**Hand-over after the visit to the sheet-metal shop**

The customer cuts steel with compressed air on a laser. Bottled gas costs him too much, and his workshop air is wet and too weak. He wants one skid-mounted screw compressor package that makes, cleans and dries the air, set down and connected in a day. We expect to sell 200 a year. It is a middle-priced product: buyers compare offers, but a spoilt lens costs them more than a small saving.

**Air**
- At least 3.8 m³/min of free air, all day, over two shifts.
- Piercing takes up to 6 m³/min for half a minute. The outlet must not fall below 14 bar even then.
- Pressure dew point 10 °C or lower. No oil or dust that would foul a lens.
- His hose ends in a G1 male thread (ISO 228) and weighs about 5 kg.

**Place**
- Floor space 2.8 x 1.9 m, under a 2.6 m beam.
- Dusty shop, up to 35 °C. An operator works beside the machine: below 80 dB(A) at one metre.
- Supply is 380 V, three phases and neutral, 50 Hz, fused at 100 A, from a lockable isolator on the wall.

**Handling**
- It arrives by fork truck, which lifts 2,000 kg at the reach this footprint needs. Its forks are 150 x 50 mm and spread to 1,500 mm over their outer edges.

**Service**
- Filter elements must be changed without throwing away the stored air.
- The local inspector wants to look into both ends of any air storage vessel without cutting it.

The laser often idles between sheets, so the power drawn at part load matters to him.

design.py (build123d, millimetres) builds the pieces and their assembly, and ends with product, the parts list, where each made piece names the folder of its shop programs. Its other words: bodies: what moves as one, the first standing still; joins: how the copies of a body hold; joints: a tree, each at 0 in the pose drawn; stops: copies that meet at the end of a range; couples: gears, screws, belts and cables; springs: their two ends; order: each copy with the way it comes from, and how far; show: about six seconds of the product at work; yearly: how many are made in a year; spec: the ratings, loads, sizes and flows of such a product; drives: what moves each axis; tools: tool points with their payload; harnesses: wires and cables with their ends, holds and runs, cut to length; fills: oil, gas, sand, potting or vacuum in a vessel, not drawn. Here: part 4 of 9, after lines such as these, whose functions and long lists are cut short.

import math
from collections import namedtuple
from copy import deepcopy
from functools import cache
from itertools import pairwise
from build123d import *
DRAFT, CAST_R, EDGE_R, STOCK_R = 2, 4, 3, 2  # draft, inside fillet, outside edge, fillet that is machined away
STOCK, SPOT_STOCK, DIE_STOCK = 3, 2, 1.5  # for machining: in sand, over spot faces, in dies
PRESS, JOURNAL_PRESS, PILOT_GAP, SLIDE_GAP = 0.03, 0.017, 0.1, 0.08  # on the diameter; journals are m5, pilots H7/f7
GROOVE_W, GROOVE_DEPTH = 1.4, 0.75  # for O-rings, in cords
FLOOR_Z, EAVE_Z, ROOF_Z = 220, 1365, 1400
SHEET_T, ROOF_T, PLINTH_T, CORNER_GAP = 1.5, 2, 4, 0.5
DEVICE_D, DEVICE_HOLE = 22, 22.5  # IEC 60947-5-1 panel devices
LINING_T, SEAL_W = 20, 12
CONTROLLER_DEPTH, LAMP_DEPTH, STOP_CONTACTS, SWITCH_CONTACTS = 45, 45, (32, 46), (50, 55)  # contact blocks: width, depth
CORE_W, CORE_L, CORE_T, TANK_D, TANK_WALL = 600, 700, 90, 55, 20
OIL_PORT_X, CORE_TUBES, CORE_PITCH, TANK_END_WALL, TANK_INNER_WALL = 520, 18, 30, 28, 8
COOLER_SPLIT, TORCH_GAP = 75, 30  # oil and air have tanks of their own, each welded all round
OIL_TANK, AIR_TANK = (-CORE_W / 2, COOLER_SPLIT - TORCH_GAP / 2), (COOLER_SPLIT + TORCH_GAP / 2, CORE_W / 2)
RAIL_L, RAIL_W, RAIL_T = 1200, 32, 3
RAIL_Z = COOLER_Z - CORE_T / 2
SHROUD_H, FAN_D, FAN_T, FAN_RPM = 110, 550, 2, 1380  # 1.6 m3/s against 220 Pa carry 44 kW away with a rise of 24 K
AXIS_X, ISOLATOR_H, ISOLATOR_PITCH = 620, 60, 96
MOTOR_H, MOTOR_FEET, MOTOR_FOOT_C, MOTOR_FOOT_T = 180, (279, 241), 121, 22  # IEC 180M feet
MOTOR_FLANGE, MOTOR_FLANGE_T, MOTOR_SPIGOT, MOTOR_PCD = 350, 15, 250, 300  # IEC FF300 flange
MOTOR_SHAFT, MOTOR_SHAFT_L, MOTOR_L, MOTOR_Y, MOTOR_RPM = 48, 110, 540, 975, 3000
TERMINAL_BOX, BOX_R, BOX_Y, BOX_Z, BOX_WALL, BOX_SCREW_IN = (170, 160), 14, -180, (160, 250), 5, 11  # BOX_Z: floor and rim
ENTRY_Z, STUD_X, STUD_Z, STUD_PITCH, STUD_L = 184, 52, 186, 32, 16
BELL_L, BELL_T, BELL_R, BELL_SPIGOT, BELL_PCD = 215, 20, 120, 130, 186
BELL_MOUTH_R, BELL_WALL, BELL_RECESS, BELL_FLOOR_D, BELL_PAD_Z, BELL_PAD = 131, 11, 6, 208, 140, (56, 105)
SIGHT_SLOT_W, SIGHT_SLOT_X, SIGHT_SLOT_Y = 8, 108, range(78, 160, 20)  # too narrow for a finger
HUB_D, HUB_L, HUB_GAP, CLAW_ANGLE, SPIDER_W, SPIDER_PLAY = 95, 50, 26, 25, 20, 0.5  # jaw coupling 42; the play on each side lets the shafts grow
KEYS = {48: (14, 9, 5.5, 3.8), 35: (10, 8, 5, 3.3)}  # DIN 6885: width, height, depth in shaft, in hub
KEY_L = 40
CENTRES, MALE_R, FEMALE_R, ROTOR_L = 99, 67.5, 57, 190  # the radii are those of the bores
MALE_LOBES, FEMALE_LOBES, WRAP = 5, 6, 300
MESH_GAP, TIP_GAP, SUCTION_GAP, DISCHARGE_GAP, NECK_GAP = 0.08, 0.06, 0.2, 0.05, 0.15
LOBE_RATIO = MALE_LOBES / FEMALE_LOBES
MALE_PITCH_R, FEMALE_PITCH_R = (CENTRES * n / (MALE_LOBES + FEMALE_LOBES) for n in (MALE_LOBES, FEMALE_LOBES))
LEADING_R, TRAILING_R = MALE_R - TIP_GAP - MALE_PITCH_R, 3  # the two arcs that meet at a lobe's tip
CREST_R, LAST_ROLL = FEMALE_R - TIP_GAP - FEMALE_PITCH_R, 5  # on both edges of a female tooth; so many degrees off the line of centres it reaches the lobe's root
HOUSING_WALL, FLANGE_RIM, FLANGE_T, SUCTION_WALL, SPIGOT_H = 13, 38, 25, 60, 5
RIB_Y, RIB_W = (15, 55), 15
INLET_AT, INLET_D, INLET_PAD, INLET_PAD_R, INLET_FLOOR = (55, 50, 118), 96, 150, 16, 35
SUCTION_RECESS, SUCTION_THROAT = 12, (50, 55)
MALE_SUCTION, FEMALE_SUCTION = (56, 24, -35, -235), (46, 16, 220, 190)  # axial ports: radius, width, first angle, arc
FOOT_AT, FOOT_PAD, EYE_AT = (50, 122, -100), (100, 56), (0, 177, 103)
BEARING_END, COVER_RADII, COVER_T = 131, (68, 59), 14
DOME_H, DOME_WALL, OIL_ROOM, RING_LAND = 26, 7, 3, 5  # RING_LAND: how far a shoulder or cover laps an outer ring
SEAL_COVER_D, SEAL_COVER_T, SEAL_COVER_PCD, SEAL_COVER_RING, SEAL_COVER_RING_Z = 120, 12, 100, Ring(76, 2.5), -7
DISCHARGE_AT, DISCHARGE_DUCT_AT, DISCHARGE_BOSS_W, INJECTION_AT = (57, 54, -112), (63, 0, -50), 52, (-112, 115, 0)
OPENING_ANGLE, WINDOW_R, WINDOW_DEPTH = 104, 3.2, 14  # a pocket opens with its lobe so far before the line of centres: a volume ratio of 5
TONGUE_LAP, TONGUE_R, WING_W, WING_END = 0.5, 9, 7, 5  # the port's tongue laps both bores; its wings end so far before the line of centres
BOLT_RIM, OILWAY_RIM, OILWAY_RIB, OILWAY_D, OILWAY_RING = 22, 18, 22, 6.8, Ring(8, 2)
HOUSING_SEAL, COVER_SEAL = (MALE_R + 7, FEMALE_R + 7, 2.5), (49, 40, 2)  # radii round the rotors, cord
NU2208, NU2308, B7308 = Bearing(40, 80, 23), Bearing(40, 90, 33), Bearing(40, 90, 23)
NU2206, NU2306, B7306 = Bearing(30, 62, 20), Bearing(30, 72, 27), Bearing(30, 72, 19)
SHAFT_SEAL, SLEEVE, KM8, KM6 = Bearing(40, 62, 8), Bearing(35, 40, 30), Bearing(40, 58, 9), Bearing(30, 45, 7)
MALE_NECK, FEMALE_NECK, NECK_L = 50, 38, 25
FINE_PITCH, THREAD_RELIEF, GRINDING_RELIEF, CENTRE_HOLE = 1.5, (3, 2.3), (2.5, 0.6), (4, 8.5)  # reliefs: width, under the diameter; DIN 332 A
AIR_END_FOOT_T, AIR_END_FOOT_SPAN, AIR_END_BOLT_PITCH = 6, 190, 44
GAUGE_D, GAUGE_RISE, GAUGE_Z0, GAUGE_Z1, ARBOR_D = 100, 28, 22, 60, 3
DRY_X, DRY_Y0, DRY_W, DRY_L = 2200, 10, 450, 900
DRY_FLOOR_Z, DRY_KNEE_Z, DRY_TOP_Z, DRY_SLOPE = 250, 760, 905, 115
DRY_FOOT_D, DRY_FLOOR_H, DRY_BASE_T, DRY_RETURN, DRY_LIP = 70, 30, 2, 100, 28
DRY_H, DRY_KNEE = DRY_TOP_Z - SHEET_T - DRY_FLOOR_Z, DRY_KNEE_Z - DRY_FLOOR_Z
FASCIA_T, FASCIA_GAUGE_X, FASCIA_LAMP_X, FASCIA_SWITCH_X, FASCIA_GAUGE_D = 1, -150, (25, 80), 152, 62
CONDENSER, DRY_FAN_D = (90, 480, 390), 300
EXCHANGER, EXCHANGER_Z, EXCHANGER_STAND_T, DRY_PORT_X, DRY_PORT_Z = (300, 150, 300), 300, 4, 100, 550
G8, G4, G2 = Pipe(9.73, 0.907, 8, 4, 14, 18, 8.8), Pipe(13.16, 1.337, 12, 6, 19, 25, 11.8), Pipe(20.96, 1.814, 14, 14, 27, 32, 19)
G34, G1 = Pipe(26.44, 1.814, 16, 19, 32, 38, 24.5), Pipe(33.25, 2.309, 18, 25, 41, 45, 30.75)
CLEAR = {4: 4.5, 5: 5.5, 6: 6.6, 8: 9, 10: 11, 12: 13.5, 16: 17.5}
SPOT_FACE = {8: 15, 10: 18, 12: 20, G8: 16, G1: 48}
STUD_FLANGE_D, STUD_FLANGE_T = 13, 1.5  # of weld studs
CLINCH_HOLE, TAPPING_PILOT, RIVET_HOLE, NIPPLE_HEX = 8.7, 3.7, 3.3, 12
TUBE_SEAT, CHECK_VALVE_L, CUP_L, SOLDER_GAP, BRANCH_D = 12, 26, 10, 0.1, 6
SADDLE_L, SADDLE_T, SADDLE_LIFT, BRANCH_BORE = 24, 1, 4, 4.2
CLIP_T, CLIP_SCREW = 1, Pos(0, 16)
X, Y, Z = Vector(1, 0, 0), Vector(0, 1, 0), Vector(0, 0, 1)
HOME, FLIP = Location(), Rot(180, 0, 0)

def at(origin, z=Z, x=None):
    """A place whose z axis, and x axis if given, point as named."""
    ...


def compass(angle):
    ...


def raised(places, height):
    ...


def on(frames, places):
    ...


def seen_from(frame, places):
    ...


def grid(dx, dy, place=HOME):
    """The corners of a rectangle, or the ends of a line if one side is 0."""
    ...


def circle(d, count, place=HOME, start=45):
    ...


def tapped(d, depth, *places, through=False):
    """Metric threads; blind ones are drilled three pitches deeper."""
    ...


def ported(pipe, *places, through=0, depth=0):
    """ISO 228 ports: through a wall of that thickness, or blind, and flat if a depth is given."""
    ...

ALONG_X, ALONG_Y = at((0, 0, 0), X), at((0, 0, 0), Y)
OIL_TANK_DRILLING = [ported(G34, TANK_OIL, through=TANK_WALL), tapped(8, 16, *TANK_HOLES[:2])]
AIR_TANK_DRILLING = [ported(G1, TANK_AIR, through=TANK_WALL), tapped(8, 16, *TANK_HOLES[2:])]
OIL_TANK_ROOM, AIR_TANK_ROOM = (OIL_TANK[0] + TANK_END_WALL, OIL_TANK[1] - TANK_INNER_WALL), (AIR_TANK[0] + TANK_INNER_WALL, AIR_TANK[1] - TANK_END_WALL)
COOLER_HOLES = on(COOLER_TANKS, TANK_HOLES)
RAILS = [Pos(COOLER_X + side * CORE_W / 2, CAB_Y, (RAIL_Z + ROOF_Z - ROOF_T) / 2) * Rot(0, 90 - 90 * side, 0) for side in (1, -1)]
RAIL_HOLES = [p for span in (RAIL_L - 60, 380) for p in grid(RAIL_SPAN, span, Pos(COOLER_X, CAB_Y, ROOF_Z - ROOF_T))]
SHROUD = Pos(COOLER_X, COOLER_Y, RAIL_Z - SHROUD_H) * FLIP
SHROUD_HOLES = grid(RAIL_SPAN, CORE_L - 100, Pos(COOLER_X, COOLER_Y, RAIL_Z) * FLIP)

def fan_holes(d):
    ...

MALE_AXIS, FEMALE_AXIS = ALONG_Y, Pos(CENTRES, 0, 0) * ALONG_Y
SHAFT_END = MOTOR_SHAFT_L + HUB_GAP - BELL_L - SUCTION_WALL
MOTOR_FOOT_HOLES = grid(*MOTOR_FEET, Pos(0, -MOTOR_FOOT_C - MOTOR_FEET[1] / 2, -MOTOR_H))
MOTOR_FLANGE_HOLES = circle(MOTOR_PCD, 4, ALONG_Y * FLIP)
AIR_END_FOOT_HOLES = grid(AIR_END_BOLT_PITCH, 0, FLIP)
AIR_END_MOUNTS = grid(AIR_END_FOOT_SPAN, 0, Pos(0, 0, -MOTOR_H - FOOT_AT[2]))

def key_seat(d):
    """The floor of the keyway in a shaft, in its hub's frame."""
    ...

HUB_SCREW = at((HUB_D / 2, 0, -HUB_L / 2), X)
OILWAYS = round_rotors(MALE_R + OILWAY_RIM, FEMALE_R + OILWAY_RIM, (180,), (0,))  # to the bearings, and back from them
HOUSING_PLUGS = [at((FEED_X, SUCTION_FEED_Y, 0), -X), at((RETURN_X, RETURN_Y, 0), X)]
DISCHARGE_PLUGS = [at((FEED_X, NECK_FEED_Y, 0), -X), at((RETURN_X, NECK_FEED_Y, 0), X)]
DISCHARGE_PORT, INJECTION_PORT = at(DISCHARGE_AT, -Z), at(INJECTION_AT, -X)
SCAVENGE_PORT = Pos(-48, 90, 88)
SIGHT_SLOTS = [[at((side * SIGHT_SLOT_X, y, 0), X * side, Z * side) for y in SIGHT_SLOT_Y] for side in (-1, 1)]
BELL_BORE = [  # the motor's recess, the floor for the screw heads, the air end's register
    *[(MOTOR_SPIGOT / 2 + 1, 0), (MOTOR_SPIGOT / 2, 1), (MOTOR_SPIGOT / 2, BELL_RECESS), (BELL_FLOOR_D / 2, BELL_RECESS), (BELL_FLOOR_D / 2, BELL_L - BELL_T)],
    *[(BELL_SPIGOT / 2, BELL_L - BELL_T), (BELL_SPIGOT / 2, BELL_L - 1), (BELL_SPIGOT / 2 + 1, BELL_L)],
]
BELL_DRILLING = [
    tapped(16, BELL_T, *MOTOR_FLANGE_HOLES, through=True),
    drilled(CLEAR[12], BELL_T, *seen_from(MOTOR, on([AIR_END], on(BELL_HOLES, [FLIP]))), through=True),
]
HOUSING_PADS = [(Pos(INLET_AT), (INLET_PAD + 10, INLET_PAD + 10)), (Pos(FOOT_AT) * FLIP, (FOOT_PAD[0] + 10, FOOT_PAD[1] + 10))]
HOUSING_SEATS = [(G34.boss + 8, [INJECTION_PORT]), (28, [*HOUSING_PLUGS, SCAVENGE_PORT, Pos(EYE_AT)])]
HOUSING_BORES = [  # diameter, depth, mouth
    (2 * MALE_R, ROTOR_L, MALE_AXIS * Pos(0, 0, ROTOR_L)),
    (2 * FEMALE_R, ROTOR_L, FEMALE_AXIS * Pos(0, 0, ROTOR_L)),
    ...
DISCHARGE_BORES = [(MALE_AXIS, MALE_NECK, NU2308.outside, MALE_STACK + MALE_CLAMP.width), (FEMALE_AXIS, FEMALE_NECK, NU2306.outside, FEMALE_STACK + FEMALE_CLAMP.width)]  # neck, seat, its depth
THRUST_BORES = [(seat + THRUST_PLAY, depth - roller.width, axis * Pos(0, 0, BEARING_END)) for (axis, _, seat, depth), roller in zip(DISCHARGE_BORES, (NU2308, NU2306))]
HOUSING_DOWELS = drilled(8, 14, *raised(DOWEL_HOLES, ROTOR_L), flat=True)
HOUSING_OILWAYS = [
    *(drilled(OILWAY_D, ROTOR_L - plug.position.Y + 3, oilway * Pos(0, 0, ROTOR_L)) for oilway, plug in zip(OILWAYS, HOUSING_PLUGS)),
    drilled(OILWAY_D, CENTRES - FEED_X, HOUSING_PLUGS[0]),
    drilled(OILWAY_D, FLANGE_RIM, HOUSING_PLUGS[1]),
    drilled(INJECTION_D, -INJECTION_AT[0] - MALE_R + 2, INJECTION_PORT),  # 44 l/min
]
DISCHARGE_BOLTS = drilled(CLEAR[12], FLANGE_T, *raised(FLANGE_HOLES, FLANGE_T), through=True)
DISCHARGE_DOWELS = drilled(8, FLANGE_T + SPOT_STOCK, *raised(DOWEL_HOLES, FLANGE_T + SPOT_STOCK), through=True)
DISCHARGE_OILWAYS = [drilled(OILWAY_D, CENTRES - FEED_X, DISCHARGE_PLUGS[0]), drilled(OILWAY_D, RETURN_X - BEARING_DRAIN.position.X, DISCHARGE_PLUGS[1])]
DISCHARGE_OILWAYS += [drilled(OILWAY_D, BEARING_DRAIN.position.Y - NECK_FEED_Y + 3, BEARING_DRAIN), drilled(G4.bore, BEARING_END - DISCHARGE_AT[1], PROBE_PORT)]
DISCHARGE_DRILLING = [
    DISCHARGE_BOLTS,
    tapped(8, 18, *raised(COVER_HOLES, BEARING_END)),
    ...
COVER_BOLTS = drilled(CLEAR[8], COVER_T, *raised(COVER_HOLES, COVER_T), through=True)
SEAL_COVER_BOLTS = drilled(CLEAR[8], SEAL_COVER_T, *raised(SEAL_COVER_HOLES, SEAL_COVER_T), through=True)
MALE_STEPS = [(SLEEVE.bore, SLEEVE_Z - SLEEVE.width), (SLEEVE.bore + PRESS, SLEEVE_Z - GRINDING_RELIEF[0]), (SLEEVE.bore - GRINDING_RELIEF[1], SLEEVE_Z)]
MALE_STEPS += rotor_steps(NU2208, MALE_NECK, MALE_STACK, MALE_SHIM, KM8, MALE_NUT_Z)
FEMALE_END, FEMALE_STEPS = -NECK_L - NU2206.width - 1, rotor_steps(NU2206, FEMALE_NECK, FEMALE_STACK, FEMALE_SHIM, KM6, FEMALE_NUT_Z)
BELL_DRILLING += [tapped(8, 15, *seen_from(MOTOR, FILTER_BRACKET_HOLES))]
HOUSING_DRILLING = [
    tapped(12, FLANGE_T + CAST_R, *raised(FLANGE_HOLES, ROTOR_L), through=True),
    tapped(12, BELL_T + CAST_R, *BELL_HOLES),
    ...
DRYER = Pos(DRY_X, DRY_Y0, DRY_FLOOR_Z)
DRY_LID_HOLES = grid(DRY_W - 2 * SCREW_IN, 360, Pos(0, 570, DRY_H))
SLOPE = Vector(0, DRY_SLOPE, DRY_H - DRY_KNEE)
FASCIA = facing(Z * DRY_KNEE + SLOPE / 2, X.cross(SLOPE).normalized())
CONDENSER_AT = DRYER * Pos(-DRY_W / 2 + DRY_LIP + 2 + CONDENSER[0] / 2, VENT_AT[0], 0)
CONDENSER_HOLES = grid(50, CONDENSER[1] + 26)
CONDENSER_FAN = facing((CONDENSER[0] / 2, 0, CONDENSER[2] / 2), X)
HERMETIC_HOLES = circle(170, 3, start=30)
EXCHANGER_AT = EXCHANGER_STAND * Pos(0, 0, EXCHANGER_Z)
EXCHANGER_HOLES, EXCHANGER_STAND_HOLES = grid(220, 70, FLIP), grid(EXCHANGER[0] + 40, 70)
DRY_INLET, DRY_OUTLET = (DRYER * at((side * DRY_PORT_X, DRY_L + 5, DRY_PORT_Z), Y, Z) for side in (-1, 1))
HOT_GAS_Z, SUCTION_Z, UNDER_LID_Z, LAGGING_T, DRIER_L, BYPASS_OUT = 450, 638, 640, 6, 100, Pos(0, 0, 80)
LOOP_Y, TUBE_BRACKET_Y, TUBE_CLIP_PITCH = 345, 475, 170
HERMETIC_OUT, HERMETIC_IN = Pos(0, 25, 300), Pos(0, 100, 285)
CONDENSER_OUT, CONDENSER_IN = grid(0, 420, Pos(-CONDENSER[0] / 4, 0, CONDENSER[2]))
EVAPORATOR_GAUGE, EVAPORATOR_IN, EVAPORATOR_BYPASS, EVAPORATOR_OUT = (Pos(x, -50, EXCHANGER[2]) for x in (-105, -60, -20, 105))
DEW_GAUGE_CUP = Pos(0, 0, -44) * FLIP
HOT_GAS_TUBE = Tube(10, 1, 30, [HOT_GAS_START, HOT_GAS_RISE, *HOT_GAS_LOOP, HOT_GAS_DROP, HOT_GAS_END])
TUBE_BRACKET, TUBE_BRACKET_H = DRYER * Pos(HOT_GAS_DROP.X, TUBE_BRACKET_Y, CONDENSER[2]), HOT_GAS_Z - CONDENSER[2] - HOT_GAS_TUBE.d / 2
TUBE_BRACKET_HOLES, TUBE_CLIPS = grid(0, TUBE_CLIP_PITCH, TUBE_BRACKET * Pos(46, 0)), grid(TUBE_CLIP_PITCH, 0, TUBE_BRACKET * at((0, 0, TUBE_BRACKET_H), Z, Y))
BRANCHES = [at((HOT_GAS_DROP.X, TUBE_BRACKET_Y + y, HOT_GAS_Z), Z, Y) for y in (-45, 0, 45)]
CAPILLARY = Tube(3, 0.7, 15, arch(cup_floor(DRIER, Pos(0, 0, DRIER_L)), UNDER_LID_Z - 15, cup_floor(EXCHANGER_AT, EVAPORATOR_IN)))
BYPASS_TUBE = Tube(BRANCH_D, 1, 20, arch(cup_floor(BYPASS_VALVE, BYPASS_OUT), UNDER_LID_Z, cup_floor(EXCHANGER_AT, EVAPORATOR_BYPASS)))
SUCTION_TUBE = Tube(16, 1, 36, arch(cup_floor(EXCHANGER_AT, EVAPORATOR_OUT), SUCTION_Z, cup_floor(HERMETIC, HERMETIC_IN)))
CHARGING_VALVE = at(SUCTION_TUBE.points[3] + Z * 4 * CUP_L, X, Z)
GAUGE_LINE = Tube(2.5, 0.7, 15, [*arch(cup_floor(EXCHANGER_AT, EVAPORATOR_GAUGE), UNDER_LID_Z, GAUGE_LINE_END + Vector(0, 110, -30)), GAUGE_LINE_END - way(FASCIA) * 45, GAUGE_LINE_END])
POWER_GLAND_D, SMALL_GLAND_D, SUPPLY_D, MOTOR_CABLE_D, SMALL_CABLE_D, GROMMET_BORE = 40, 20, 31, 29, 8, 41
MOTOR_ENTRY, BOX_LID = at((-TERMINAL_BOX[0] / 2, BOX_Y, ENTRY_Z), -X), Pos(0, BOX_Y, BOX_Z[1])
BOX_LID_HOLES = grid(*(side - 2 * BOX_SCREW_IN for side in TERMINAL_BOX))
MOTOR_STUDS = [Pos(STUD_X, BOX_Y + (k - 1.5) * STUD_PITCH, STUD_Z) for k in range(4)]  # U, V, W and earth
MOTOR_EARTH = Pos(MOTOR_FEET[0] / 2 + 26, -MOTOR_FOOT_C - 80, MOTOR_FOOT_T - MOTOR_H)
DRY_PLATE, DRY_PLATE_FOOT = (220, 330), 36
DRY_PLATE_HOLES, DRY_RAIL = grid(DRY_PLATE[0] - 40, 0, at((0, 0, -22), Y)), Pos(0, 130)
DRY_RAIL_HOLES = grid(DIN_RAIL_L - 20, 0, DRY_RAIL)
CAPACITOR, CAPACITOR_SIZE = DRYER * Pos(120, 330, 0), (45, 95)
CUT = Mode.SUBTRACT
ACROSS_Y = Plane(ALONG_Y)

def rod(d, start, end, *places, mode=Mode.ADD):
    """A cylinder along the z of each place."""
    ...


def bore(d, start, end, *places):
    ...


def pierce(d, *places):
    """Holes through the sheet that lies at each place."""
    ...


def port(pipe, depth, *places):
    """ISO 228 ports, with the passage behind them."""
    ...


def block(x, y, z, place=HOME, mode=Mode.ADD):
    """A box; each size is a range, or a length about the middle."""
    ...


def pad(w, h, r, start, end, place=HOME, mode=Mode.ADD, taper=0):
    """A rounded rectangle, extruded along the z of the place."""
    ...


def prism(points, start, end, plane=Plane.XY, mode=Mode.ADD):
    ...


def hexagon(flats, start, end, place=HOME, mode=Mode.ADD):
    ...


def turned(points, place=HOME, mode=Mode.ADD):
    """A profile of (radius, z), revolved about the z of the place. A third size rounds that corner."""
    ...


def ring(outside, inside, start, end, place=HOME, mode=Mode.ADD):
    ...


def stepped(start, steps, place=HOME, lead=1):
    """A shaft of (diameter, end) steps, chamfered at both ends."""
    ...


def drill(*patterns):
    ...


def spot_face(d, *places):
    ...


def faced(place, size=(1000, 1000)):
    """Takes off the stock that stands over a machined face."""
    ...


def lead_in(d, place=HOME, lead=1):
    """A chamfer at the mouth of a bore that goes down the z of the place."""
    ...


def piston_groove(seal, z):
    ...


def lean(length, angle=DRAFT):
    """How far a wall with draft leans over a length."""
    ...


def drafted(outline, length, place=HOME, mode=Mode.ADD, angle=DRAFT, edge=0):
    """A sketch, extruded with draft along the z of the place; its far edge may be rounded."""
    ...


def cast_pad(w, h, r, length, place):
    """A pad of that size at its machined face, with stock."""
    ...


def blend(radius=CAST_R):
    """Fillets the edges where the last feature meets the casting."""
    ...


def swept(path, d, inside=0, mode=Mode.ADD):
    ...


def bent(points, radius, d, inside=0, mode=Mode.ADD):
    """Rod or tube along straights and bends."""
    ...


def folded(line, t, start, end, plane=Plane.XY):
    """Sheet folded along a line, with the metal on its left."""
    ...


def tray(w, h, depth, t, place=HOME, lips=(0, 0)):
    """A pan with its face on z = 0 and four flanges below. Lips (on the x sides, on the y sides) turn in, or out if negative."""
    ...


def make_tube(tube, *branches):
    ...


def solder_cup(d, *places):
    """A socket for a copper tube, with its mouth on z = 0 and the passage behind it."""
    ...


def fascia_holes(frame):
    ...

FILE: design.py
def make_dryer_lid():
    with BuildPart() as part:
        folded([(DRY_SLOPE + 1, 0), (DRY_L + 0.5, 0), (DRY_L + 0.5, -20)], SHEET_T, -DRY_W / 2, DRY_W / 2, Plane.YZ)
        pierce(CLEAR[5], *raised(DRY_LID_HOLES, -DRY_H))
    return part.part


def make_dryer_fascia():
    with BuildPart() as part:
        pad(DRY_W - 6, round(SLOPE.length) - 6, 4, 0, FASCIA_T)
        fascia_holes(DRYER * FASCIA)
    return part.part


def make_dew_gauge_case():
    with BuildPart() as part:
        stepped(-30, [(FASCIA_GAUGE_D, 0), (FASCIA_GAUGE_D + 14, 9)], lead=2)
        bore(FASCIA_GAUGE_D - 2, 2, 9)
        rod(ARBOR_D, 2, 5)
        rod(10, -14, 0, DEW_GAUGE_CUP)
        solder_cup(GAUGE_LINE.d, DEW_GAUGE_CUP)
    return part.part


@cache
def make_lamp_holder():
    with BuildPart() as part:
        stepped(-LAMP_DEPTH, [(DEVICE_D, 0), (38, 3), (32, 10)])
    return part.part


@cache
def make_lamp_lens():
    with BuildPart() as part:
        turned([(0, 10), (13, 10), (13, 16), (9, 20), (0, 21)])
    return part.part


def make_switch_plate():
    with BuildPart() as part:
        pad(72, 72, 6, 0, 10)
        rod(DEVICE_D, -20, 0)
        bore(8.2, -20, 10)
    return part.part


def make_switch_knob():
    with BuildPart() as part:
        stepped(-18, [(8, 10.1), (52, 22)], lead=1.5)
        pad(54, 14, 5, 20, 38)
    return part.part


def make_condenser():
    """A finned coil in its casing, with a plenum for the fan on its +x side."""
    deep, wide, high = CONDENSER
    with BuildPart() as part:
        block(deep, wide, (0, high))
        block(deep, wide + 50, (0, 2))
        block((0, deep / 2 - 6), wide - 4, (2, high - 2), mode=CUT)
        bore(DRY_FAN_D + 8, -6, 0, CONDENSER_FAN)
        with Locations((-deep / 4, 0, high / 2)), GridLocations(0, 14, 1, 32):
            Box(deep / 2, 9, high - 70, mode=CUT)
        solder_cup(HOT_GAS_TUBE.d, CONDENSER_IN, CONDENSER_OUT)
        block(7, (CONDENSER_OUT.position.Y, CONDENSER_IN.position.Y), (high - 24, high - 17), Pos(-deep / 4, 0), CUT)  # the coil
        pierce(CLEAR[5], *CONDENSER_HOLES)
        pierce(TAPPING_PILOT, *seen_from(CONDENSER_AT, TUBE_BRACKET_HOLES))
        pierce(6, *on([CONDENSER_FAN], fan_holes(DRY_FAN_D)))
    return part.part


def make_hermetic_compressor():
    with BuildPart() as part:
        turned([(0, 14), (45, 14), (61, 28), (61, 255), (48, 275), (0, 282)])
        rod(196, 18, 22)
        rod(28, 0, 26, *HERMETIC_HOLES)
        bore(CLEAR[6], 0, 26, *HERMETIC_HOLES)
        pad(44, 40, 6, 270, 305, Pos(0, -28))  # terminal cover
        stepped(110, [(64, 270)], Pos(0, 100), lead=14)  # suction accumulator
        bent([(0, 100, 115), (0, 100, 70), (0, 55, 70)], 25, 16)
        block(20, (55, 75), (200, 220))
        for tube, cup in ((HOT_GAS_TUBE, HERMETIC_OUT), (SUCTION_TUBE, HERMETIC_IN)):
            rod(tube.d + 2, -30, 0, cup)
            solder_cup(tube.d, cup)
    return part.part


def make_exchanger():
    """Precooler, evaporator and water separator in one insulated block."""
    ports = seen_from(EXCHANGER_AT, [DRY_INLET, DRY_OUTLET])
    reach = ports[0].position.Y
    with BuildPart() as part:
        pad(*EXCHANGER[:2], 20, 0, EXCHANGER[2])
        rod(G1.boss, -reach, 0, *ports)
        port(G1, reach, *ports)
        bore(40, 40, EXCHANGER[2] - 25, *grid(2 * DRY_PORT_X, 0))  # the plate passages
        block(2 * DRY_PORT_X, 30, (30, 60), mode=CUT)
        block(EXCHANGER[0] - 60, 12, (100, EXCHANGER[2] - 25), Pos(0, EVAPORATOR_IN.position.Y), CUT)
        for tube, cup in ((GAUGE_LINE, EVAPORATOR_GAUGE), (CAPILLARY, EVAPORATOR_IN), (BYPASS_TUBE, EVAPORATOR_BYPASS), (SUCTION_TUBE, EVAPORATOR_OUT)):
            solder_cup(tube.d, cup)
        port(G8, 35, FLIP)
        drill(tapped(6, 14, *EXCHANGER_HOLES))
    return part.part


@cache
def make_exchanger_stand():
    """A Z under either end of the exchanger."""
    web, top = -EXCHANGER[0] / 2, EXCHANGER_Z - EXCHANGER_STAND_T
    with BuildPart() as part:
        folded([(web - 35, 0), (web, 0), (web, top), (web + 60, top)], EXCHANGER_STAND_T, -60, 60, Plane.XZ)
        pierce(CLEAR[5], *EXCHANGER_STAND_HOLES)
        pierce(CLEAR[6], *raised(EXCHANGER_HOLES, -EXCHANGER_Z))
    return part.part


def make_dryer_gear_plate():
    w, h = DRY_PLATE
    with BuildPart() as part:
        folded([(h, 0), (0, 0), (0, -DRY_PLATE_FOOT)], DRY_BASE_T, -w / 2, w / 2, Plane.YZ)
        pierce(CLEAR[5], *DRY_PLATE_HOLES)
        pierce(TAPPING_PILOT, *DRY_RAIL_HOLES)
    return part.part


def make_weld_stud(flange):
    with BuildPart() as part:
        rod(STUD_FLANGE_D, -flange, 0)
        rod(5, 0, 12)
    return part.part


def make_capacitor():
    with BuildPart() as part:
        stepped(-12, [(8, 0), CAPACITOR_SIZE])
    return part.part


def make_hot_gas_tube():
    return make_tube(HOT_GAS_TUBE, *BRANCHES)


@cache
def make_saddle(d):
    """A branch that is brazed over a hole in a tube along x, with a cup for a stub."""
    outside = d + SOLDER_GAP + 2 * SADDLE_T
    floor = d / 2 + SADDLE_T
    with BuildPart() as part:
        rod(outside, -SADDLE_L / 2, SADDLE_L / 2, ALONG_X)
        block(SADDLE_L, outside, (-outside, 0), mode=CUT)
        rod(BRANCH_D + 2.5, 0, floor + CUP_L)
        bore(d + SOLDER_GAP, -SADDLE_L, SADDLE_L, ALONG_X)
        solder_cup(BRANCH_D, Pos(0, 0, floor + CUP_L))
    return part.part


def make_tube_bracket():
    top, half = TUBE_BRACKET_H - DRY_BASE_T, TUBE_CLIP_PITCH / 2 + 14
    with BuildPart() as part:
        folded([(-28, top), (26, top), (26, 0), (60, 0)], DRY_BASE_T, -half, half, Plane.XZ)
        pierce(CLEAR[5], *seen_from(TUBE_BRACKET, TUBE_BRACKET_HOLES))
        pierce(CLEAR[8], *seen_from(TUBE_BRACKET, on(TUBE_CLIPS, [CLIP_SCREW])))
    return part.part


def make_capillary():
    return make_tube(CAPILLARY)


def make_bypass_tube():
    return make_tube(BYPASS_TUBE)


def make_suction_tube():
    return make_tube(SUCTION_TUBE, CHARGING_VALVE)


def make_charging_valve():
    """An access valve with its cap, by which the circuit is evacuated and charged."""
    with BuildPart() as part:
        stepped(SUCTION_TUBE.d / 2 - 3, [(BRANCH_D, 42), (11, 66)], lead=0.3)
        hexagon(12, 42, 48)
        hexagon(14, 55, 67)
        bore(4, 0, 44)
    return part.part


def make_filter_drier():
    with BuildPart() as part:
        turned([(0, -CUP_L), (5, -CUP_L), (5, 10), (12.5, 22), (12.5, DRIER_L - 24), (2.5, DRIER_L - CUP_L), (2.5, DRIER_L), (0, DRIER_L)])
        bore(8, -CUP_L, DRIER_L - 24)
        solder_cup(CAPILLARY.d, Pos(0, 0, DRIER_L))
    return part.part


def make_bypass_valve():
    with BuildPart() as part:
        stepped(2, [(BRANCH_D, 25), (22, 58), (9, BYPASS_OUT.position.Z)], lead=0.3)
        stepped(0, [(18, 22), (42, 32), (16, 62)], at((0, 0, 42), -Y))
        bore(4, 0, 60)
        solder_cup(BRANCH_D, BYPASS_OUT)
    return part.part


@cache
def make_pressure_switch(reset=False):
    with BuildPart() as part:
        stepped(2, [(BRANCH_D, 28), (26, 40), (20, 62)], lead=0.3)
        bore(4, 0, 32)
        if reset:
            rod(7, 62, 68)
    return part.part


# ============================================================ cooler and fans


def make_cooler_core():
    """Bar-and-plate core: flat passages along y, cooling air between them. Fins."""
    with BuildPart() as part:
        Box(CORE_W, CORE_L, CORE_T)
        with Locations([p for p in GridLocations(CORE_PITCH, 0, CORE_TUBES, 1) if p.position.X != COOLER_SPLIT]):
            Box(6, CORE_L, CORE_T - 24, mode=CUT)
        with GridLocations(CORE_PITCH, 0, CORE_TUBES + 1, 1):
            Box(20, CORE_L - 30, CORE_T, mode=CUT)
    return part.part


@cache
def tank_room(start, end):
    with BuildSketch() as room, Locations(((start + end) / 2, 0)):
        RectangleRounded(end - start, CORE_T - 20, 10)
    return room.sketch


def core_tank(span, room, holes):
    block(span, CORE_T, (0, TANK_D))
    extrude(tank_room(*room), TANK_D - TANK_WALL, mode=CUT)
    drill(*holes)


@cache
def make_aftercooler_tank():
    with BuildPart() as part:
        core_tank(AIR_TANK, AIR_TANK_ROOM, AIR_TANK_DRILLING)
    return part.part


@cache
def make_cooler_tank():
    with BuildPart() as part:
        core_tank(OIL_TANK, OIL_TANK_ROOM, OIL_TANK_DRILLING)
    return part.part


@cache
def make_cooler_rail():
    half = (ROOF_Z - ROOF_T - RAIL_Z) / 2
    with BuildPart() as part:
        folded([(RAIL_W, half), (0, half), (0, -half), (RAIL_W, -half)], RAIL_T, -RAIL_L / 2, RAIL_L / 2, Plane.XZ)
        for rail in RAILS:  # drilled for either side
            pierce(CLINCH_HOLE, *seen_from(rail, RAIL_HOLES + SHROUD_HOLES))
            pierce(CLEAR[8], *seen_from(rail, COOLER_HOLES))
    return part.part


@cache
def make_air_baffle():
    with BuildPart() as part:
        block(CORE_W, LINING_T, (0, ROOF_Z - ROOF_T - RAIL_Z - CORE_T))
    return part.part


def make_fan_shroud():
    with BuildPart() as part:
        tray(CORE_W, CORE_L, SHROUD_H - SHEET_T, SHEET_T, lips=(-RAIL_W, 0))
        pierce(FAN_D + 8, HOME)
        pierce(CLINCH_HOLE, *fan_holes(FAN_D))
        pierce(CLEAR[6], *seen_from(SHROUD, SHROUD_HOLES))
    return part.part


def make_fan_frame(d):
    """Wall plate, ring, guard and stator of an axial fan."""
    deep = 0.2 * d
    with BuildPart() as part:
        pad(d + 50, d + 50, 10, 0, FAN_T)
        rod(d + 12, 0, deep)
        bore(d + 8, 0, deep)
        rod(0.26 * d, 0.65 * deep, deep + 4)
        rod(0.16 * d, deep, deep + 20)  # terminal box
        for angle in (45, 135):
            block(d + 10, 8, (deep - 4, deep + 2), Rot(0, 0, angle))
        for wire in range(round(0.26 * d) + 26, d, 26):
            ring(wire, wire - 5, deep - 2.5, deep)
        pierce(CLEAR[6], *fan_holes(d))
        bore(15.1, 0.65 * deep, 0.9 * deep)
    return part.part


def make_fan_rotor(d, pitch):
    deep = 0.2 * d
    with BuildPart() as part:
        stepped(0.08 * deep, [(0.28 * d, 0.64 * deep), (15, 0.9 * deep - 0.1)], lead=2)
        for root in circle(0, 5, Pos(0, 0, 0.38 * deep)):
            outline = [(0.12, -0.05), (0.4, -0.11), (0.48, -0.09), (0.495, 0), (0.48, 0.11), (0.12, 0.05)]
            prism([(x * d, y * d) for x, y in outline], -1, 1, Plane(root * Rot(pitch, 0, 0)))
    return part.part


# ============================================================ motor, coupling and mounts


def terminal_box():
    """With a board of three studs, an earth boss and a tapped entry."""
    (w, length), (floor, rim), middle = TERMINAL_BOX, BOX_Z, Pos(0, BOX_Y)
    pad(w, length, BOX_R, floor - 20, rim, middle)
    pad(w - 2 * BOX_WALL, length - 2 * BOX_WALL, BOX_R - BOX_WALL, floor, rim, middle, CUT)
    rod(16, floor, rim, *on([middle], BOX_LID_HOLES))
    rod(POWER_GLAND_D + 10, -12, -1, MOTOR_ENTRY)
    block(26, 3 * STUD_PITCH - 6, (floor - STUD_Z, 0), MOTOR_STUDS[1])
    rod(20, floor - STUD_Z, 0, MOTOR_STUDS[3])
    rod(8, 0, STUD_L, *MOTOR_STUDS)
    bore(POWER_GLAND_D, -12, 0, MOTOR_ENTRY)
    drill(tapped(6, 14, *on([BOX_LID], BOX_LID_HOLES)))


def make_terminal_box_lid():
    with BuildPart() as part:
        pad(*TERMINAL_BOX, BOX_R, 0, BOX_WALL)
        pad(*(side - 3 * BOX_SCREW_IN for side in TERMINAL_BOX), BOX_R, BOX_WALL, 2 * BOX_WALL, taper=30)
        pad(*(side - 5 * BOX_SCREW_IN for side in TERMINAL_BOX), BOX_R, 0, BOX_WALL, mode=CUT)
        pierce(CLEAR[6], *BOX_LID_HOLES)
    return part.part

def make_motor():
    spigot = (MOTOR_SPIGOT - PILOT_GAP) / 2
    with BuildPart() as part:
        turned(
            [(0, 5), (spigot, 5), (spigot, 0), (MOTOR_FLANGE / 2, 0), (MOTOR_FLANGE / 2, -MOTOR_FLANGE_T), (115, -MOTOR_FLANGE_T), (120, -70), (148, -85)]
            + [(148, -400), (176, -400), (176, 40 - MOTOR_L), (145, -MOTOR_L), (0, -MOTOR_L)],
            ALONG_Y,
        )
        with BuildSketch(Plane.XZ.offset(90)):
            with PolarLocations(159, 25, -18, 216, endpoint=True):
                Rectangle(26, 5)
        extrude(amount=310)
        for side in grid(MOTOR_FEET[0], 0, Pos(0, -MOTOR_FOOT_C - MOTOR_FEET[1] / 2, -MOTOR_H)):
            block(76, MOTOR_FEET[1] + 60, (0, MOTOR_FOOT_T), side)
        block(225, (-385, -100), (8 - MOTOR_H, -80))
        terminal_box()
        drill(tapped(6, 12, MOTOR_EARTH))
        ring(54, 30, -6, 6, at((0, -330, 195), X))  # lifting eye
        with Locations(at((0, -MOTOR_L, 0), Y)), GridLocations(22, 0, 9, 1):
            Box(10, 190, 10, mode=CUT)
        bore(14.5, 0, MOTOR_FOOT_T, *MOTOR_FOOT_HOLES)
        bore(18.5, 0, MOTOR_FLANGE_T, *MOTOR_FLANGE_HOLES)
        bore(55.2, -80.1, 5, ALONG_Y)
    return part.part


def keyway(d, hub):
    pad(KEY_L, KEYS[d][0], KEYS[d][0] / 2 - 0.01, 0, d, hub * key_seat(d), CUT)


def make_motor_shaft():
    with BuildPart() as part:
        stepped(-MOTOR_SHAFT_L - 80, [(55, -MOTOR_SHAFT_L), (MOTOR_SHAFT, 0)])
        keyway(MOTOR_SHAFT, HOME)
    return part.part


def make_key(d):
    with BuildPart() as part:
        pad(KEY_L, KEYS[d][0], KEYS[d][0] / 2 - 0.01, 0, KEYS[d][1])
    return part.part


def sectors(count, first, angle, inside, start, end):
    with BuildSketch(Plane.XY.offset(start)) as teeth:
        with PolarLocations(0, count, first):
            Polygon(compass(-angle / 2), compass(-angle / 2) * HUB_D, compass(angle / 2) * HUB_D, compass(angle / 2), align=None)
        Circle(HUB_D / 2, mode=Mode.INTERSECT)
        Circle(inside / 2, mode=CUT)
    extrude(teeth.sketch, end - start)


def make_hub(d):
    with BuildPart() as part:
        ring(HUB_D, d, -HUB_L, 0)
        sectors(4, 22.5, CLAW_ANGLE, 56, 0, HUB_GAP - 2)
        block((0, d / 2 + KEYS[d][3]), KEYS[d][0], (-HUB_L, 0), mode=CUT)
        bore(8, -HUB_D / 2, 0, HUB_SCREW)
    return part.part


def make_spider():
    """Soft pips on its teeth keep it midway between the hubs."""
    faces = (HUB_GAP - SPIDER_W) / 2, (HUB_GAP + SPIDER_W) / 2
    with BuildPart() as part:
        ring(55, 46, *faces)
        sectors(8, 0, 45 - CLAW_ANGLE, 50, *faces)
        rod(5, SPIDER_PLAY, HUB_GAP - SPIDER_PLAY, *circle(76, 8, start=0))
    return part.part


@cache
def bell_casting():
    """Parted at the motor's flange; the bell leaves its own core."""
    rim, floor, end = MOTOR_FLANGE / 2, BELL_L - BELL_T - STOCK, BELL_L + STOCK
    eye = BELL_SPIGOT / 2 - STOCK
    with BuildSketch() as seat:
        with Locations((0, -BELL_PAD_Z - 2 * STOCK)):
            RectangleRounded(BELL_PAD[0], 40, 8, align=(Align.CENTER, Align.MIN))
    with BuildPart() as part:
        turned([(0, -STOCK), (rim, -STOCK), (rim - lean(BELL_T + STOCK), BELL_T, EDGE_R), (BELL_MOUTH_R, BELL_T, 2 * CAST_R), (BELL_R, end), (0, end)], ALONG_Y)
        drafted(seat.sketch, BELL_PAD[1], ALONG_Y, edge=EDGE_R)
        blend()
        inside = [(BELL_MOUTH_R - BELL_WALL, -STOCK), (BELL_R - BELL_WALL, floor, CAST_R), (eye, floor), (eye - lean(end - floor), end)]
        turned([(0, -STOCK), *inside, (0, end)], ALONG_Y, CUT)
    return part.part


def make_bell_housing():
    casting = bell_casting()
    with BuildPart() as part:
        add(casting)
        faced(ALONG_Y * FLIP)
        faced(ALONG_Y * Pos(0, 0, BELL_L))
        faced(Pos(0, 0, BELL_PAD_Z), (2 * BELL_PAD[0], (BELL_T + 6, BELL_L)))
        turned([(0, 0), *BELL_BORE, (0, BELL_L)], ALONG_Y, CUT)
        for slot in SIGHT_SLOTS[0] + SIGHT_SLOTS[1]:
            block(MOTOR_FLANGE, SIGHT_SLOT_W, (0, BELL_R), slot, CUT)
        drill(*BELL_DRILLING)
    return part.part


@cache
def make_isolator():
    with BuildPart() as part:
        pad(76, ISOLATOR_PITCH + 30, 36, 0, 4)
        turned([(0, 4), (36, 4), (30, ISOLATOR_H - 4), (27, ISOLATOR_H), (0, ISOLATOR_H)])
        pierce(CLEAR[8], *grid(0, ISOLATOR_PITCH))
        bore(12, ISOLATOR_H - 24, ISOLATOR_H)
    return part.part


def make_air_end_foot():
    low = -MOTOR_H - FOOT_AT[2]
    half = [(-AIR_END_FOOT_SPAN / 2 - 28, low), (-54, low), (-54, -AIR_END_FOOT_T)]
    with BuildPart() as part:
        folded(half + [(-x, z) for x, z in half[::-1]], AIR_END_FOOT_T, -30, 30, Plane.XZ)
        pierce(CLEAR[12], *AIR_END_FOOT_HOLES, *AIR_END_MOUNTS)
    return part.part


# ============================================================ air end


def flank(tip_r, steps=12):
    """One side of a male lobe from its tip, and of the flute that it fills from its root: the points of their curves in turn.
    The arc at the lobe's tip generates the flute's flank, and the arc on the female's crest generates the lobe's, so that
    the two seal all the way from the cusp of the bores to the root."""
    centre, both = MALE_R - TIP_GAP - tip_r, tip_r + CREST_R + MESH_GAP
    reach = (math.sqrt((LOBE_RATIO * both) ** 2 + 4 * (1 + LOBE_RATIO) * (centre**2 - MALE_PITCH_R**2)) - LOBE_RATIO * both) / (2 + 2 * LOBE_RATIO)
    female_turn = 2 * math.degrees(math.asin((reach + both) / (2 * FEMALE_PITCH_R)))  # where tip and crest meet
    meeting = X * MALE_PITCH_R + compass(90 - female_turn / 2) * reach
    male_turn = math.degrees(math.atan2(meeting.Y, meeting.X))
    foot = female_turn / LOBE_RATIO - male_turn
    rows = []
    for share in (k / steps for k in range(steps + 1)):
        normal, roll = share * (90 - female_turn / 2 - male_turn), female_turn - share * (female_turn - LAST_ROLL)
        turn = math.degrees(math.asin(centre * compass(normal).Y / MALE_PITCH_R)) - normal
        chord = 2 * FEMALE_PITCH_R * compass(roll / 2).Y
        tip = X * centre + compass(normal) * tip_r
        side = (X * MALE_PITCH_R + compass(90 - roll / 2) * (chord - CREST_R - MESH_GAP)).rotate(Axis.Z, foot - roll / LOBE_RATIO)
        root = (X * MALE_PITCH_R + compass(-90 - 90 * share) * (CREST_R + MESH_GAP)).rotate(Axis.Z, foot)
        flute = ((tip + compass(normal) * MESH_GAP).rotate(Axis.Z, turn) - X * CENTRES).rotate(Axis.Z, turn * LOBE_RATIO)
        crest = (compass(180 + (1 - share) * (90 + female_turn / 2)) * CREST_R - X * FEMALE_PITCH_R).rotate(Axis.Z, -foot * LOBE_RATIO)
        rows.append((tip, side, root, flute, crest))
    tip, side, root, flute, crest = zip(*rows)
    return {"male": [tip, side, (side[-1], *root[1:])], "female": [flute, crest]}


def rotor_section(rotor, count, hand):
    """The asymmetric profile: a round leading flank, a steep trailing one, and a land to the next."""
    trailing, leading = flank(TRAILING_R)[rotor], [[Vector(p.X, -p.Y) for p in curve] for curve in flank(LEADING_R)[rotor]]
    land = trailing[-1][-1]
    with BuildLine() as tooth:
        for curve in trailing + leading:
            Spline(*curve)
        RadiusArc(land, leading[-1][-1].rotate(Axis.Z, hand * 360 / count), -hand * land.length)
    with BuildSketch() as section:
        make_face([edge.rotate(Axis.Z, 360 * k / count) for k in range(count) for edge in tooth.edges()])
    return section.face()


def lobes(section, wrap):
    """A rotor's section, twisted along z."""
    start, length = SUCTION_GAP, ROTOR_L - SUCTION_GAP - DISCHARGE_GAP
    with Locations((0, 0, start)):
        add(Solid.extrude_linear_with_rotation(section, (0, 0, 0), (0, 0, length), wrap))


def centre_hole():
    pilot, mouth = CENTRE_HOLE
    cone = (mouth - pilot) / 2 / math.tan(math.radians(30))
    return [(0, 0), (mouth / 2, 0), (pilot / 2, -cone), (pilot / 2, -cone - pilot), (0, -cone - 1.3 * pilot)]


def rotor_shaft(start, steps):
    stepped(start, steps)
    turned(centre_hole(), Pos(0, 0, start) * FLIP, CUT)
    turned(centre_hole(), Pos(0, 0, steps[-1][1]), CUT)


def make_male_rotor():
    section = rotor_section("male", MALE_LOBES, 1)
    with BuildPart() as part:
        rotor_shaft(SHAFT_END, MALE_STEPS)
        keyway(SLEEVE.bore, Pos(0, 0, SHAFT_END) * FLIP)
        lobes(section, WRAP)
    return part.part


def make_female_rotor():
    section = rotor_section("female", FEMALE_LOBES, -1)
    with BuildPart() as part:
        rotor_shaft(FEMALE_END, FEMALE_STEPS)
        lobes(section, -WRAP * LOBE_RATIO)
    return part.part


def twin_line(male_r, female_r):
    """The outline round both rotors."""
    normal = compass(math.degrees(math.acos((male_r - female_r) / CENTRES)))
    a, b = normal * male_r, X * CENTRES + normal * female_r
    with BuildLine() as line:
        Line(b, a)
        ThreePointArc(a, (-male_r, 0), (a.X, -a.Y))
        Line((a.X, -a.Y), (b.X, -b.Y))
        ThreePointArc((b.X, -b.Y), (CENTRES + female_r, 0), b)
    return line.wire()


def twin(male_r, female_r):
    return Face(twin_line(male_r, female_r))


def twin_plate(male_r, female_r, start, end):
    """A flange or rib round both rotors, thickest at the parting on z = 0."""
    grow = lean(male_r, DRAFT / 2 + 0.2)
    with BuildPart() as plate:
        extrude(ACROSS_Y.offset(start - 2 * grow) * twin(male_r, female_r), end - start + 4 * grow, dir=Y)
        high = male_r + 1
        prism([(start - grow, 0), (start, -high), (end, -high), (end + grow, 0), (end, high), (start, high)], -ROTOR_L, 2 * ROTOR_L, Plane.YZ, Mode.INTERSECT)
    add(plate.part)


def twin_band(male_r, female_r, cord):
    """The outline of an O-ring's groove round both rotors, in the face on y = 0."""
    outer, inner = (twin_line(male_r + side * cord, female_r + side * cord) for side in (GROOVE_W / 2, -GROOVE_W / 2))
    return ACROSS_Y * Face(outer, [inner])


def twin_groove(male_r, female_r, cord):
    extrude(twin_band(male_r, female_r, cord), GROOVE_DEPTH * cord, dir=Y, mode=CUT)


def make_twin_ring(male_r, female_r, cord):
    with BuildPart() as part:
        swept(ACROSS_Y.offset(GROOVE_DEPTH * cord / 2) * twin_line(male_r, female_r), cord)
    return part.part


@cache
def housing_pattern():
    """The outside of the rotor housing as cast, parted through both rotor axes."""
    front = -SUCTION_WALL - STOCK
    with BuildSketch(ACROSS_Y.offset(-SUCTION_WALL)) as barrel:
        add(twin(MALE_R + HOUSING_WALL, FEMALE_R + HOUSING_WALL))
        with Locations(*((p.position.X, 0) for p in OILWAYS)):
            Circle(OILWAY_RIB / 2)
        fillet(barrel.vertices().filter_by(lambda v: 1 < abs(v.Y) < OILWAY_RIB), 2 * CAST_R)
    with BuildPart() as part:
        extrude(barrel.sketch, SUCTION_WALL + ROTOR_L, dir=Y)
        twin_plate(BELL_R, FEMALE_R + FLANGE_RIM, front, BELL_T - SUCTION_WALL)
        blend()
        twin_plate(MALE_R + FLANGE_RIM, FEMALE_R + FLANGE_RIM, ROTOR_L - FLANGE_T, ROTOR_L + STOCK)
        blend()
        cast_pad(INLET_PAD, INLET_PAD, INLET_PAD_R, 75, Pos(INLET_AT))
        blend()
        cast_pad(*FOOT_PAD, 10, 45, Pos(FOOT_AT) * FLIP)
        blend()
        turned([(0, STOCK), (G4.boss / 2, STOCK), (G4.boss / 2 + lean(40), -37), (0, -37)], SCAVENGE_PORT)
        blend(EDGE_R)
        for d, place in ((G34.boss + 4, INJECTION_PORT), *((G8.boss + 8, p) for p in HOUSING_PLUGS)):
            turned([(0, STOCK + lean(d)), (d / 2, STOCK), (d / 2, -40), (0, -40)], place)
            blend(EDGE_R)
        spigot = BELL_SPIGOT / 2 + STOCK
        turned([(0, front - SPIGOT_H - lean(2 * spigot)), (spigot, front - SPIGOT_H), (spigot + 3 * SPIGOT_H, -SUCTION_WALL), (0, -SUCTION_WALL)], MALE_AXIS)
        for y in RIB_Y:
            rib(y)
    return part.part


def rib(y):
    """A hoop round the barrel, with sloping flanks."""
    path = ACROSS_Y.offset(y) * twin_line(MALE_R + HOUSING_WALL, FEMALE_R + HOUSING_WALL)
    with BuildSketch(Plane(path @ 0, x_dir=Y, z_dir=path % 0)) as section:
        RectangleRounded(RIB_W, RIB_W, RIB_W / 3, rotation=45)
    sweep(section.sketch, path)


def core_rod(d, start, end, place):
    """A round core, whose blind end leaves a fillet in the casting."""
    turned([(0, start), (d / 2, start, EDGE_R), (d / 2, end), (0, end)], place)


@cache
def housing_core(prints=4 * STOCK):
    """Both bores, the bearing rooms, the inlet, and the axial suction ports in the end wall."""
    x, y, top = INLET_AT
    throat = at((x, 0, INLET_FLOOR + SUCTION_THROAT[1] / 2), Y)
    with BuildSketch(ACROSS_Y.offset(-SUCTION_RECESS)) as ports:
        for centre, (r, wide, first, arc) in ((0, MALE_SUCTION), (CENTRES, FEMALE_SUCTION)):
            with BuildLine(mode=Mode.PRIVATE) as middle:
                CenterArc((centre, 0), r, first, arc)
            SlotArc(middle.wire(), wide)
        with Locations((x, -throat.position.Z)):
            RectangleRounded(*SUCTION_THROAT, 10)
        make_face(ports.face().outer_wire().edges())
    with BuildPart() as part:
        extrude(ports.sketch, SUCTION_RECESS + 3 * STOCK, dir=Y)
        fillet(part.faces().sort_by(Axis.Y)[0].edges(), EDGE_R)
        pad(*SUCTION_THROAT, 10, 0, y, throat)
        core_rod(2 * (MALE_R - STOCK), STOCK, ROTOR_L + prints, MALE_AXIS)
        core_rod(2 * (FEMALE_R - STOCK), STOCK, ROTOR_L + prints, FEMALE_AXIS)
        rod(NU2208.outside - 2 * (RING_LAND + STOCK), -SUCTION_WALL - SPIGOT_H - prints, 2 * STOCK, MALE_AXIS)
        core_rod(NU2206.outside - 2 * RING_LAND, FEMALE_END - 3, 2 * STOCK, FEMALE_AXIS)
        core_rod(INLET_D, INLET_FLOOR, top + prints, Pos(x, y))
    return part.part


def make_rotor_housing():
    pattern, core = housing_pattern(), housing_core()
    nose = MALE_AXIS * Pos(0, 0, -SUCTION_WALL - SPIGOT_H) * FLIP
    with BuildPart() as part:
        add(pattern)
        add(core, mode=CUT)
        faced(MALE_AXIS * Pos(0, 0, ROTOR_L))
        faced(nose)
        ring(4 * ROTOR_L, BELL_SPIGOT - PILOT_GAP, -SPIGOT_H, 0, nose, CUT)
        for place, size in HOUSING_PADS:
            faced(place, size)
        for d, places in HOUSING_SEATS:
            spot_face(d, *places)
        for d, depth, place in HOUSING_BORES:
            bore(d, -depth, 0, place)
        lead_in(NU2208.outside - PRESS, nose)
        lead_in(NU2206.outside - PRESS, FEMALE_AXIS)
        drill(*HOUSING_DRILLING, HOUSING_DOWELS, *HOUSING_OILWAYS)
    return part.part


@cache
def discharge_pattern():
    """Parted at the flange's face."""
    x, _, z = DISCHARGE_AT
    high, parting = BEARING_END + 2 * STOCK, ALONG_Y * Pos(0, 0, -STOCK)
    with BuildSketch() as tower:
        add(twin(*(r + lean(high) for r in COVER_RADII)))
        with Locations((x, 0)):
            RectangleRounded(DISCHARGE_BOSS_W + 2 * lean(high), 1 - z + lean(high), 8, align=(Align.CENTER, Align.MIN))
        fillet(tower.vertices().filter_by(lambda v: abs(abs(v.X - x) - DISCHARGE_BOSS_W / 2 - lean(high)) < 0.01 and v.Y < MALE_R + 5), 2 * CAST_R)
    with BuildPart() as part:
        drafted(twin(MALE_R + FLANGE_RIM, FEMALE_R + FLANGE_RIM), STOCK + FLANGE_T + SPOT_STOCK, parting, edge=EDGE_R)
        drafted(tower.sketch, high, parting)
        blend()
    return part.part


@cache
def discharge_window():
    """The discharge port: two wings, whose edges follow the flanks that uncover them. The tongue between them covers the mesh,
    where the next suction pocket starts; beside it the wings run on, and let the last oil out of the flutes."""
    lobe = [p.rotate(Axis.Z, OPENING_ANGLE - 360 / MALE_LOBES) for p in flank(TRAILING_R)["male"][1]]
    flute = X * CENTRES + compass(180 - OPENING_ANGLE * LOBE_RATIO) * FEMALE_PITCH_R
    duct = Vector(DISCHARGE_DUCT_AT[0], -DISCHARGE_DUCT_AT[2])
    with BuildSketch() as tongue:
        Circle(MALE_R + TONGUE_LAP)
        with Locations((CENTRES, 0)):
            Circle(FEMALE_R + TONGUE_LAP, mode=Mode.INTERSECT)
        fillet(tongue.vertices().sort_by(Axis.Y)[-1], TONGUE_R)
    with BuildSketch(ACROSS_Y) as window:
        Polygon((0, WING_END), (CENTRES, WING_END), flute, duct, lobe[0], lobe[4], lobe[8], align=None)
        Circle(CENTRES - FEMALE_R - TONGUE_LAP - WING_W, mode=CUT)
        with Locations((CENTRES, 0)):
            Circle(CENTRES - MALE_R - TONGUE_LAP - WING_W, mode=CUT)
        with Locations(flute):
            Circle(LEADING_R, mode=CUT)
        add(tongue.sketch, mode=CUT)
        fillet(window.vertices().filter_by(lambda v: not 10 < v.Y < 33 or not 42 < v.X < 68), WINDOW_R)
    return window.sketch


def make_discharge_housing():
    """Oil seals both necks, runs on through the bearings and drains from the female's room."""
    pattern = discharge_pattern()
    with BuildPart() as part:
        add(pattern)
        faced(ALONG_Y * FLIP)
        faced(ALONG_Y * Pos(0, 0, BEARING_END))
        for axis, neck, seat, depth in DISCHARGE_BORES:
            mouth = axis * Pos(0, 0, BEARING_END)
            bore(neck, -BEARING_END, 0, mouth)
            bore(seat - 2 * RING_LAND, -depth - OIL_ROOM, 0, mouth)
            bore(seat - PRESS, -depth, 0, mouth)
        for d, depth, mouth in THRUST_BORES:
            bore(d, -depth, 0, mouth)
            lead_in(d, mouth)
        extrude(discharge_window(), WINDOW_DEPTH, mode=CUT)
        twin_groove(*HOUSING_SEAL)
        for size, places in ((12, DISCHARGE_BOLTS.places), (G1, [DISCHARGE_PORT]), (G8, DISCHARGE_PLUGS)):
            spot_face(SPOT_FACE[size], *places)
        drill(*DISCHARGE_DRILLING, DISCHARGE_DOWELS, ported(G8, *DISCHARGE_PLUGS), *DISCHARGE_OILWAYS)
    return part.part


@cache
def outlet_cover_casting():
    """One hollow dome over both lock nuts; its rim retains the thrust bearings."""
    parting, rooms = ALONG_Y * Pos(0, 0, -STOCK), [b.outside / 2 - RING_LAND for b in (B7308, B7306)]
    with BuildPart() as part:
        drafted(twin(*COVER_RADII), STOCK + COVER_T + SPOT_STOCK, parting, edge=1)
        drafted(twin(*(r + DOME_WALL for r in rooms)), STOCK + DOME_H, parting, edge=2 * EDGE_R)
        blend()
        drafted(twin(*rooms), STOCK + DOME_H - DOME_WALL - 2, parting, CUT, edge=CAST_R)
    return part.part


def make_outlet_cover():
    casting = outlet_cover_casting()
    with BuildPart() as part:
        add(casting)
        faced(ALONG_Y * FLIP)
        twin_groove(*COVER_SEAL)
        spot_face(SPOT_FACE[8], *COVER_BOLTS.places)
        drill(COVER_BOLTS)
    return part.part


def make_seal_cover():
    """Its pilot retains the suction bearing, and its flange holds the lip seal."""
    reach = SUCTION_WALL + SPIGOT_H - NECK_L - NU2208.width
    with BuildPart() as part:
        stepped(-reach, [(NU2208.outside - SLIDE_GAP, 0), (SEAL_COVER_D, SEAL_COVER_T)])
        bore(SLEEVE.outside + 2, -reach, SEAL_COVER_T)
        bore(SHAFT_SEAL.outside, -reach, SHAFT_SEAL.width)
        bore(NU2208.outside - 2 * RING_LAND, -reach, -2)
        lead_in(SHAFT_SEAL.outside, Pos(0, 0, -2) * FLIP)
        piston_groove(SEAL_COVER_RING, SEAL_COVER_RING_Z)
        drill(SEAL_COVER_BOLTS)
    return part.part


def race(bearing):
    return bearing.bore + 0.32 * (bearing.outside - bearing.bore)


def rolling_d(bearing):
    return 0.22 * (bearing.outside - bearing.bore)
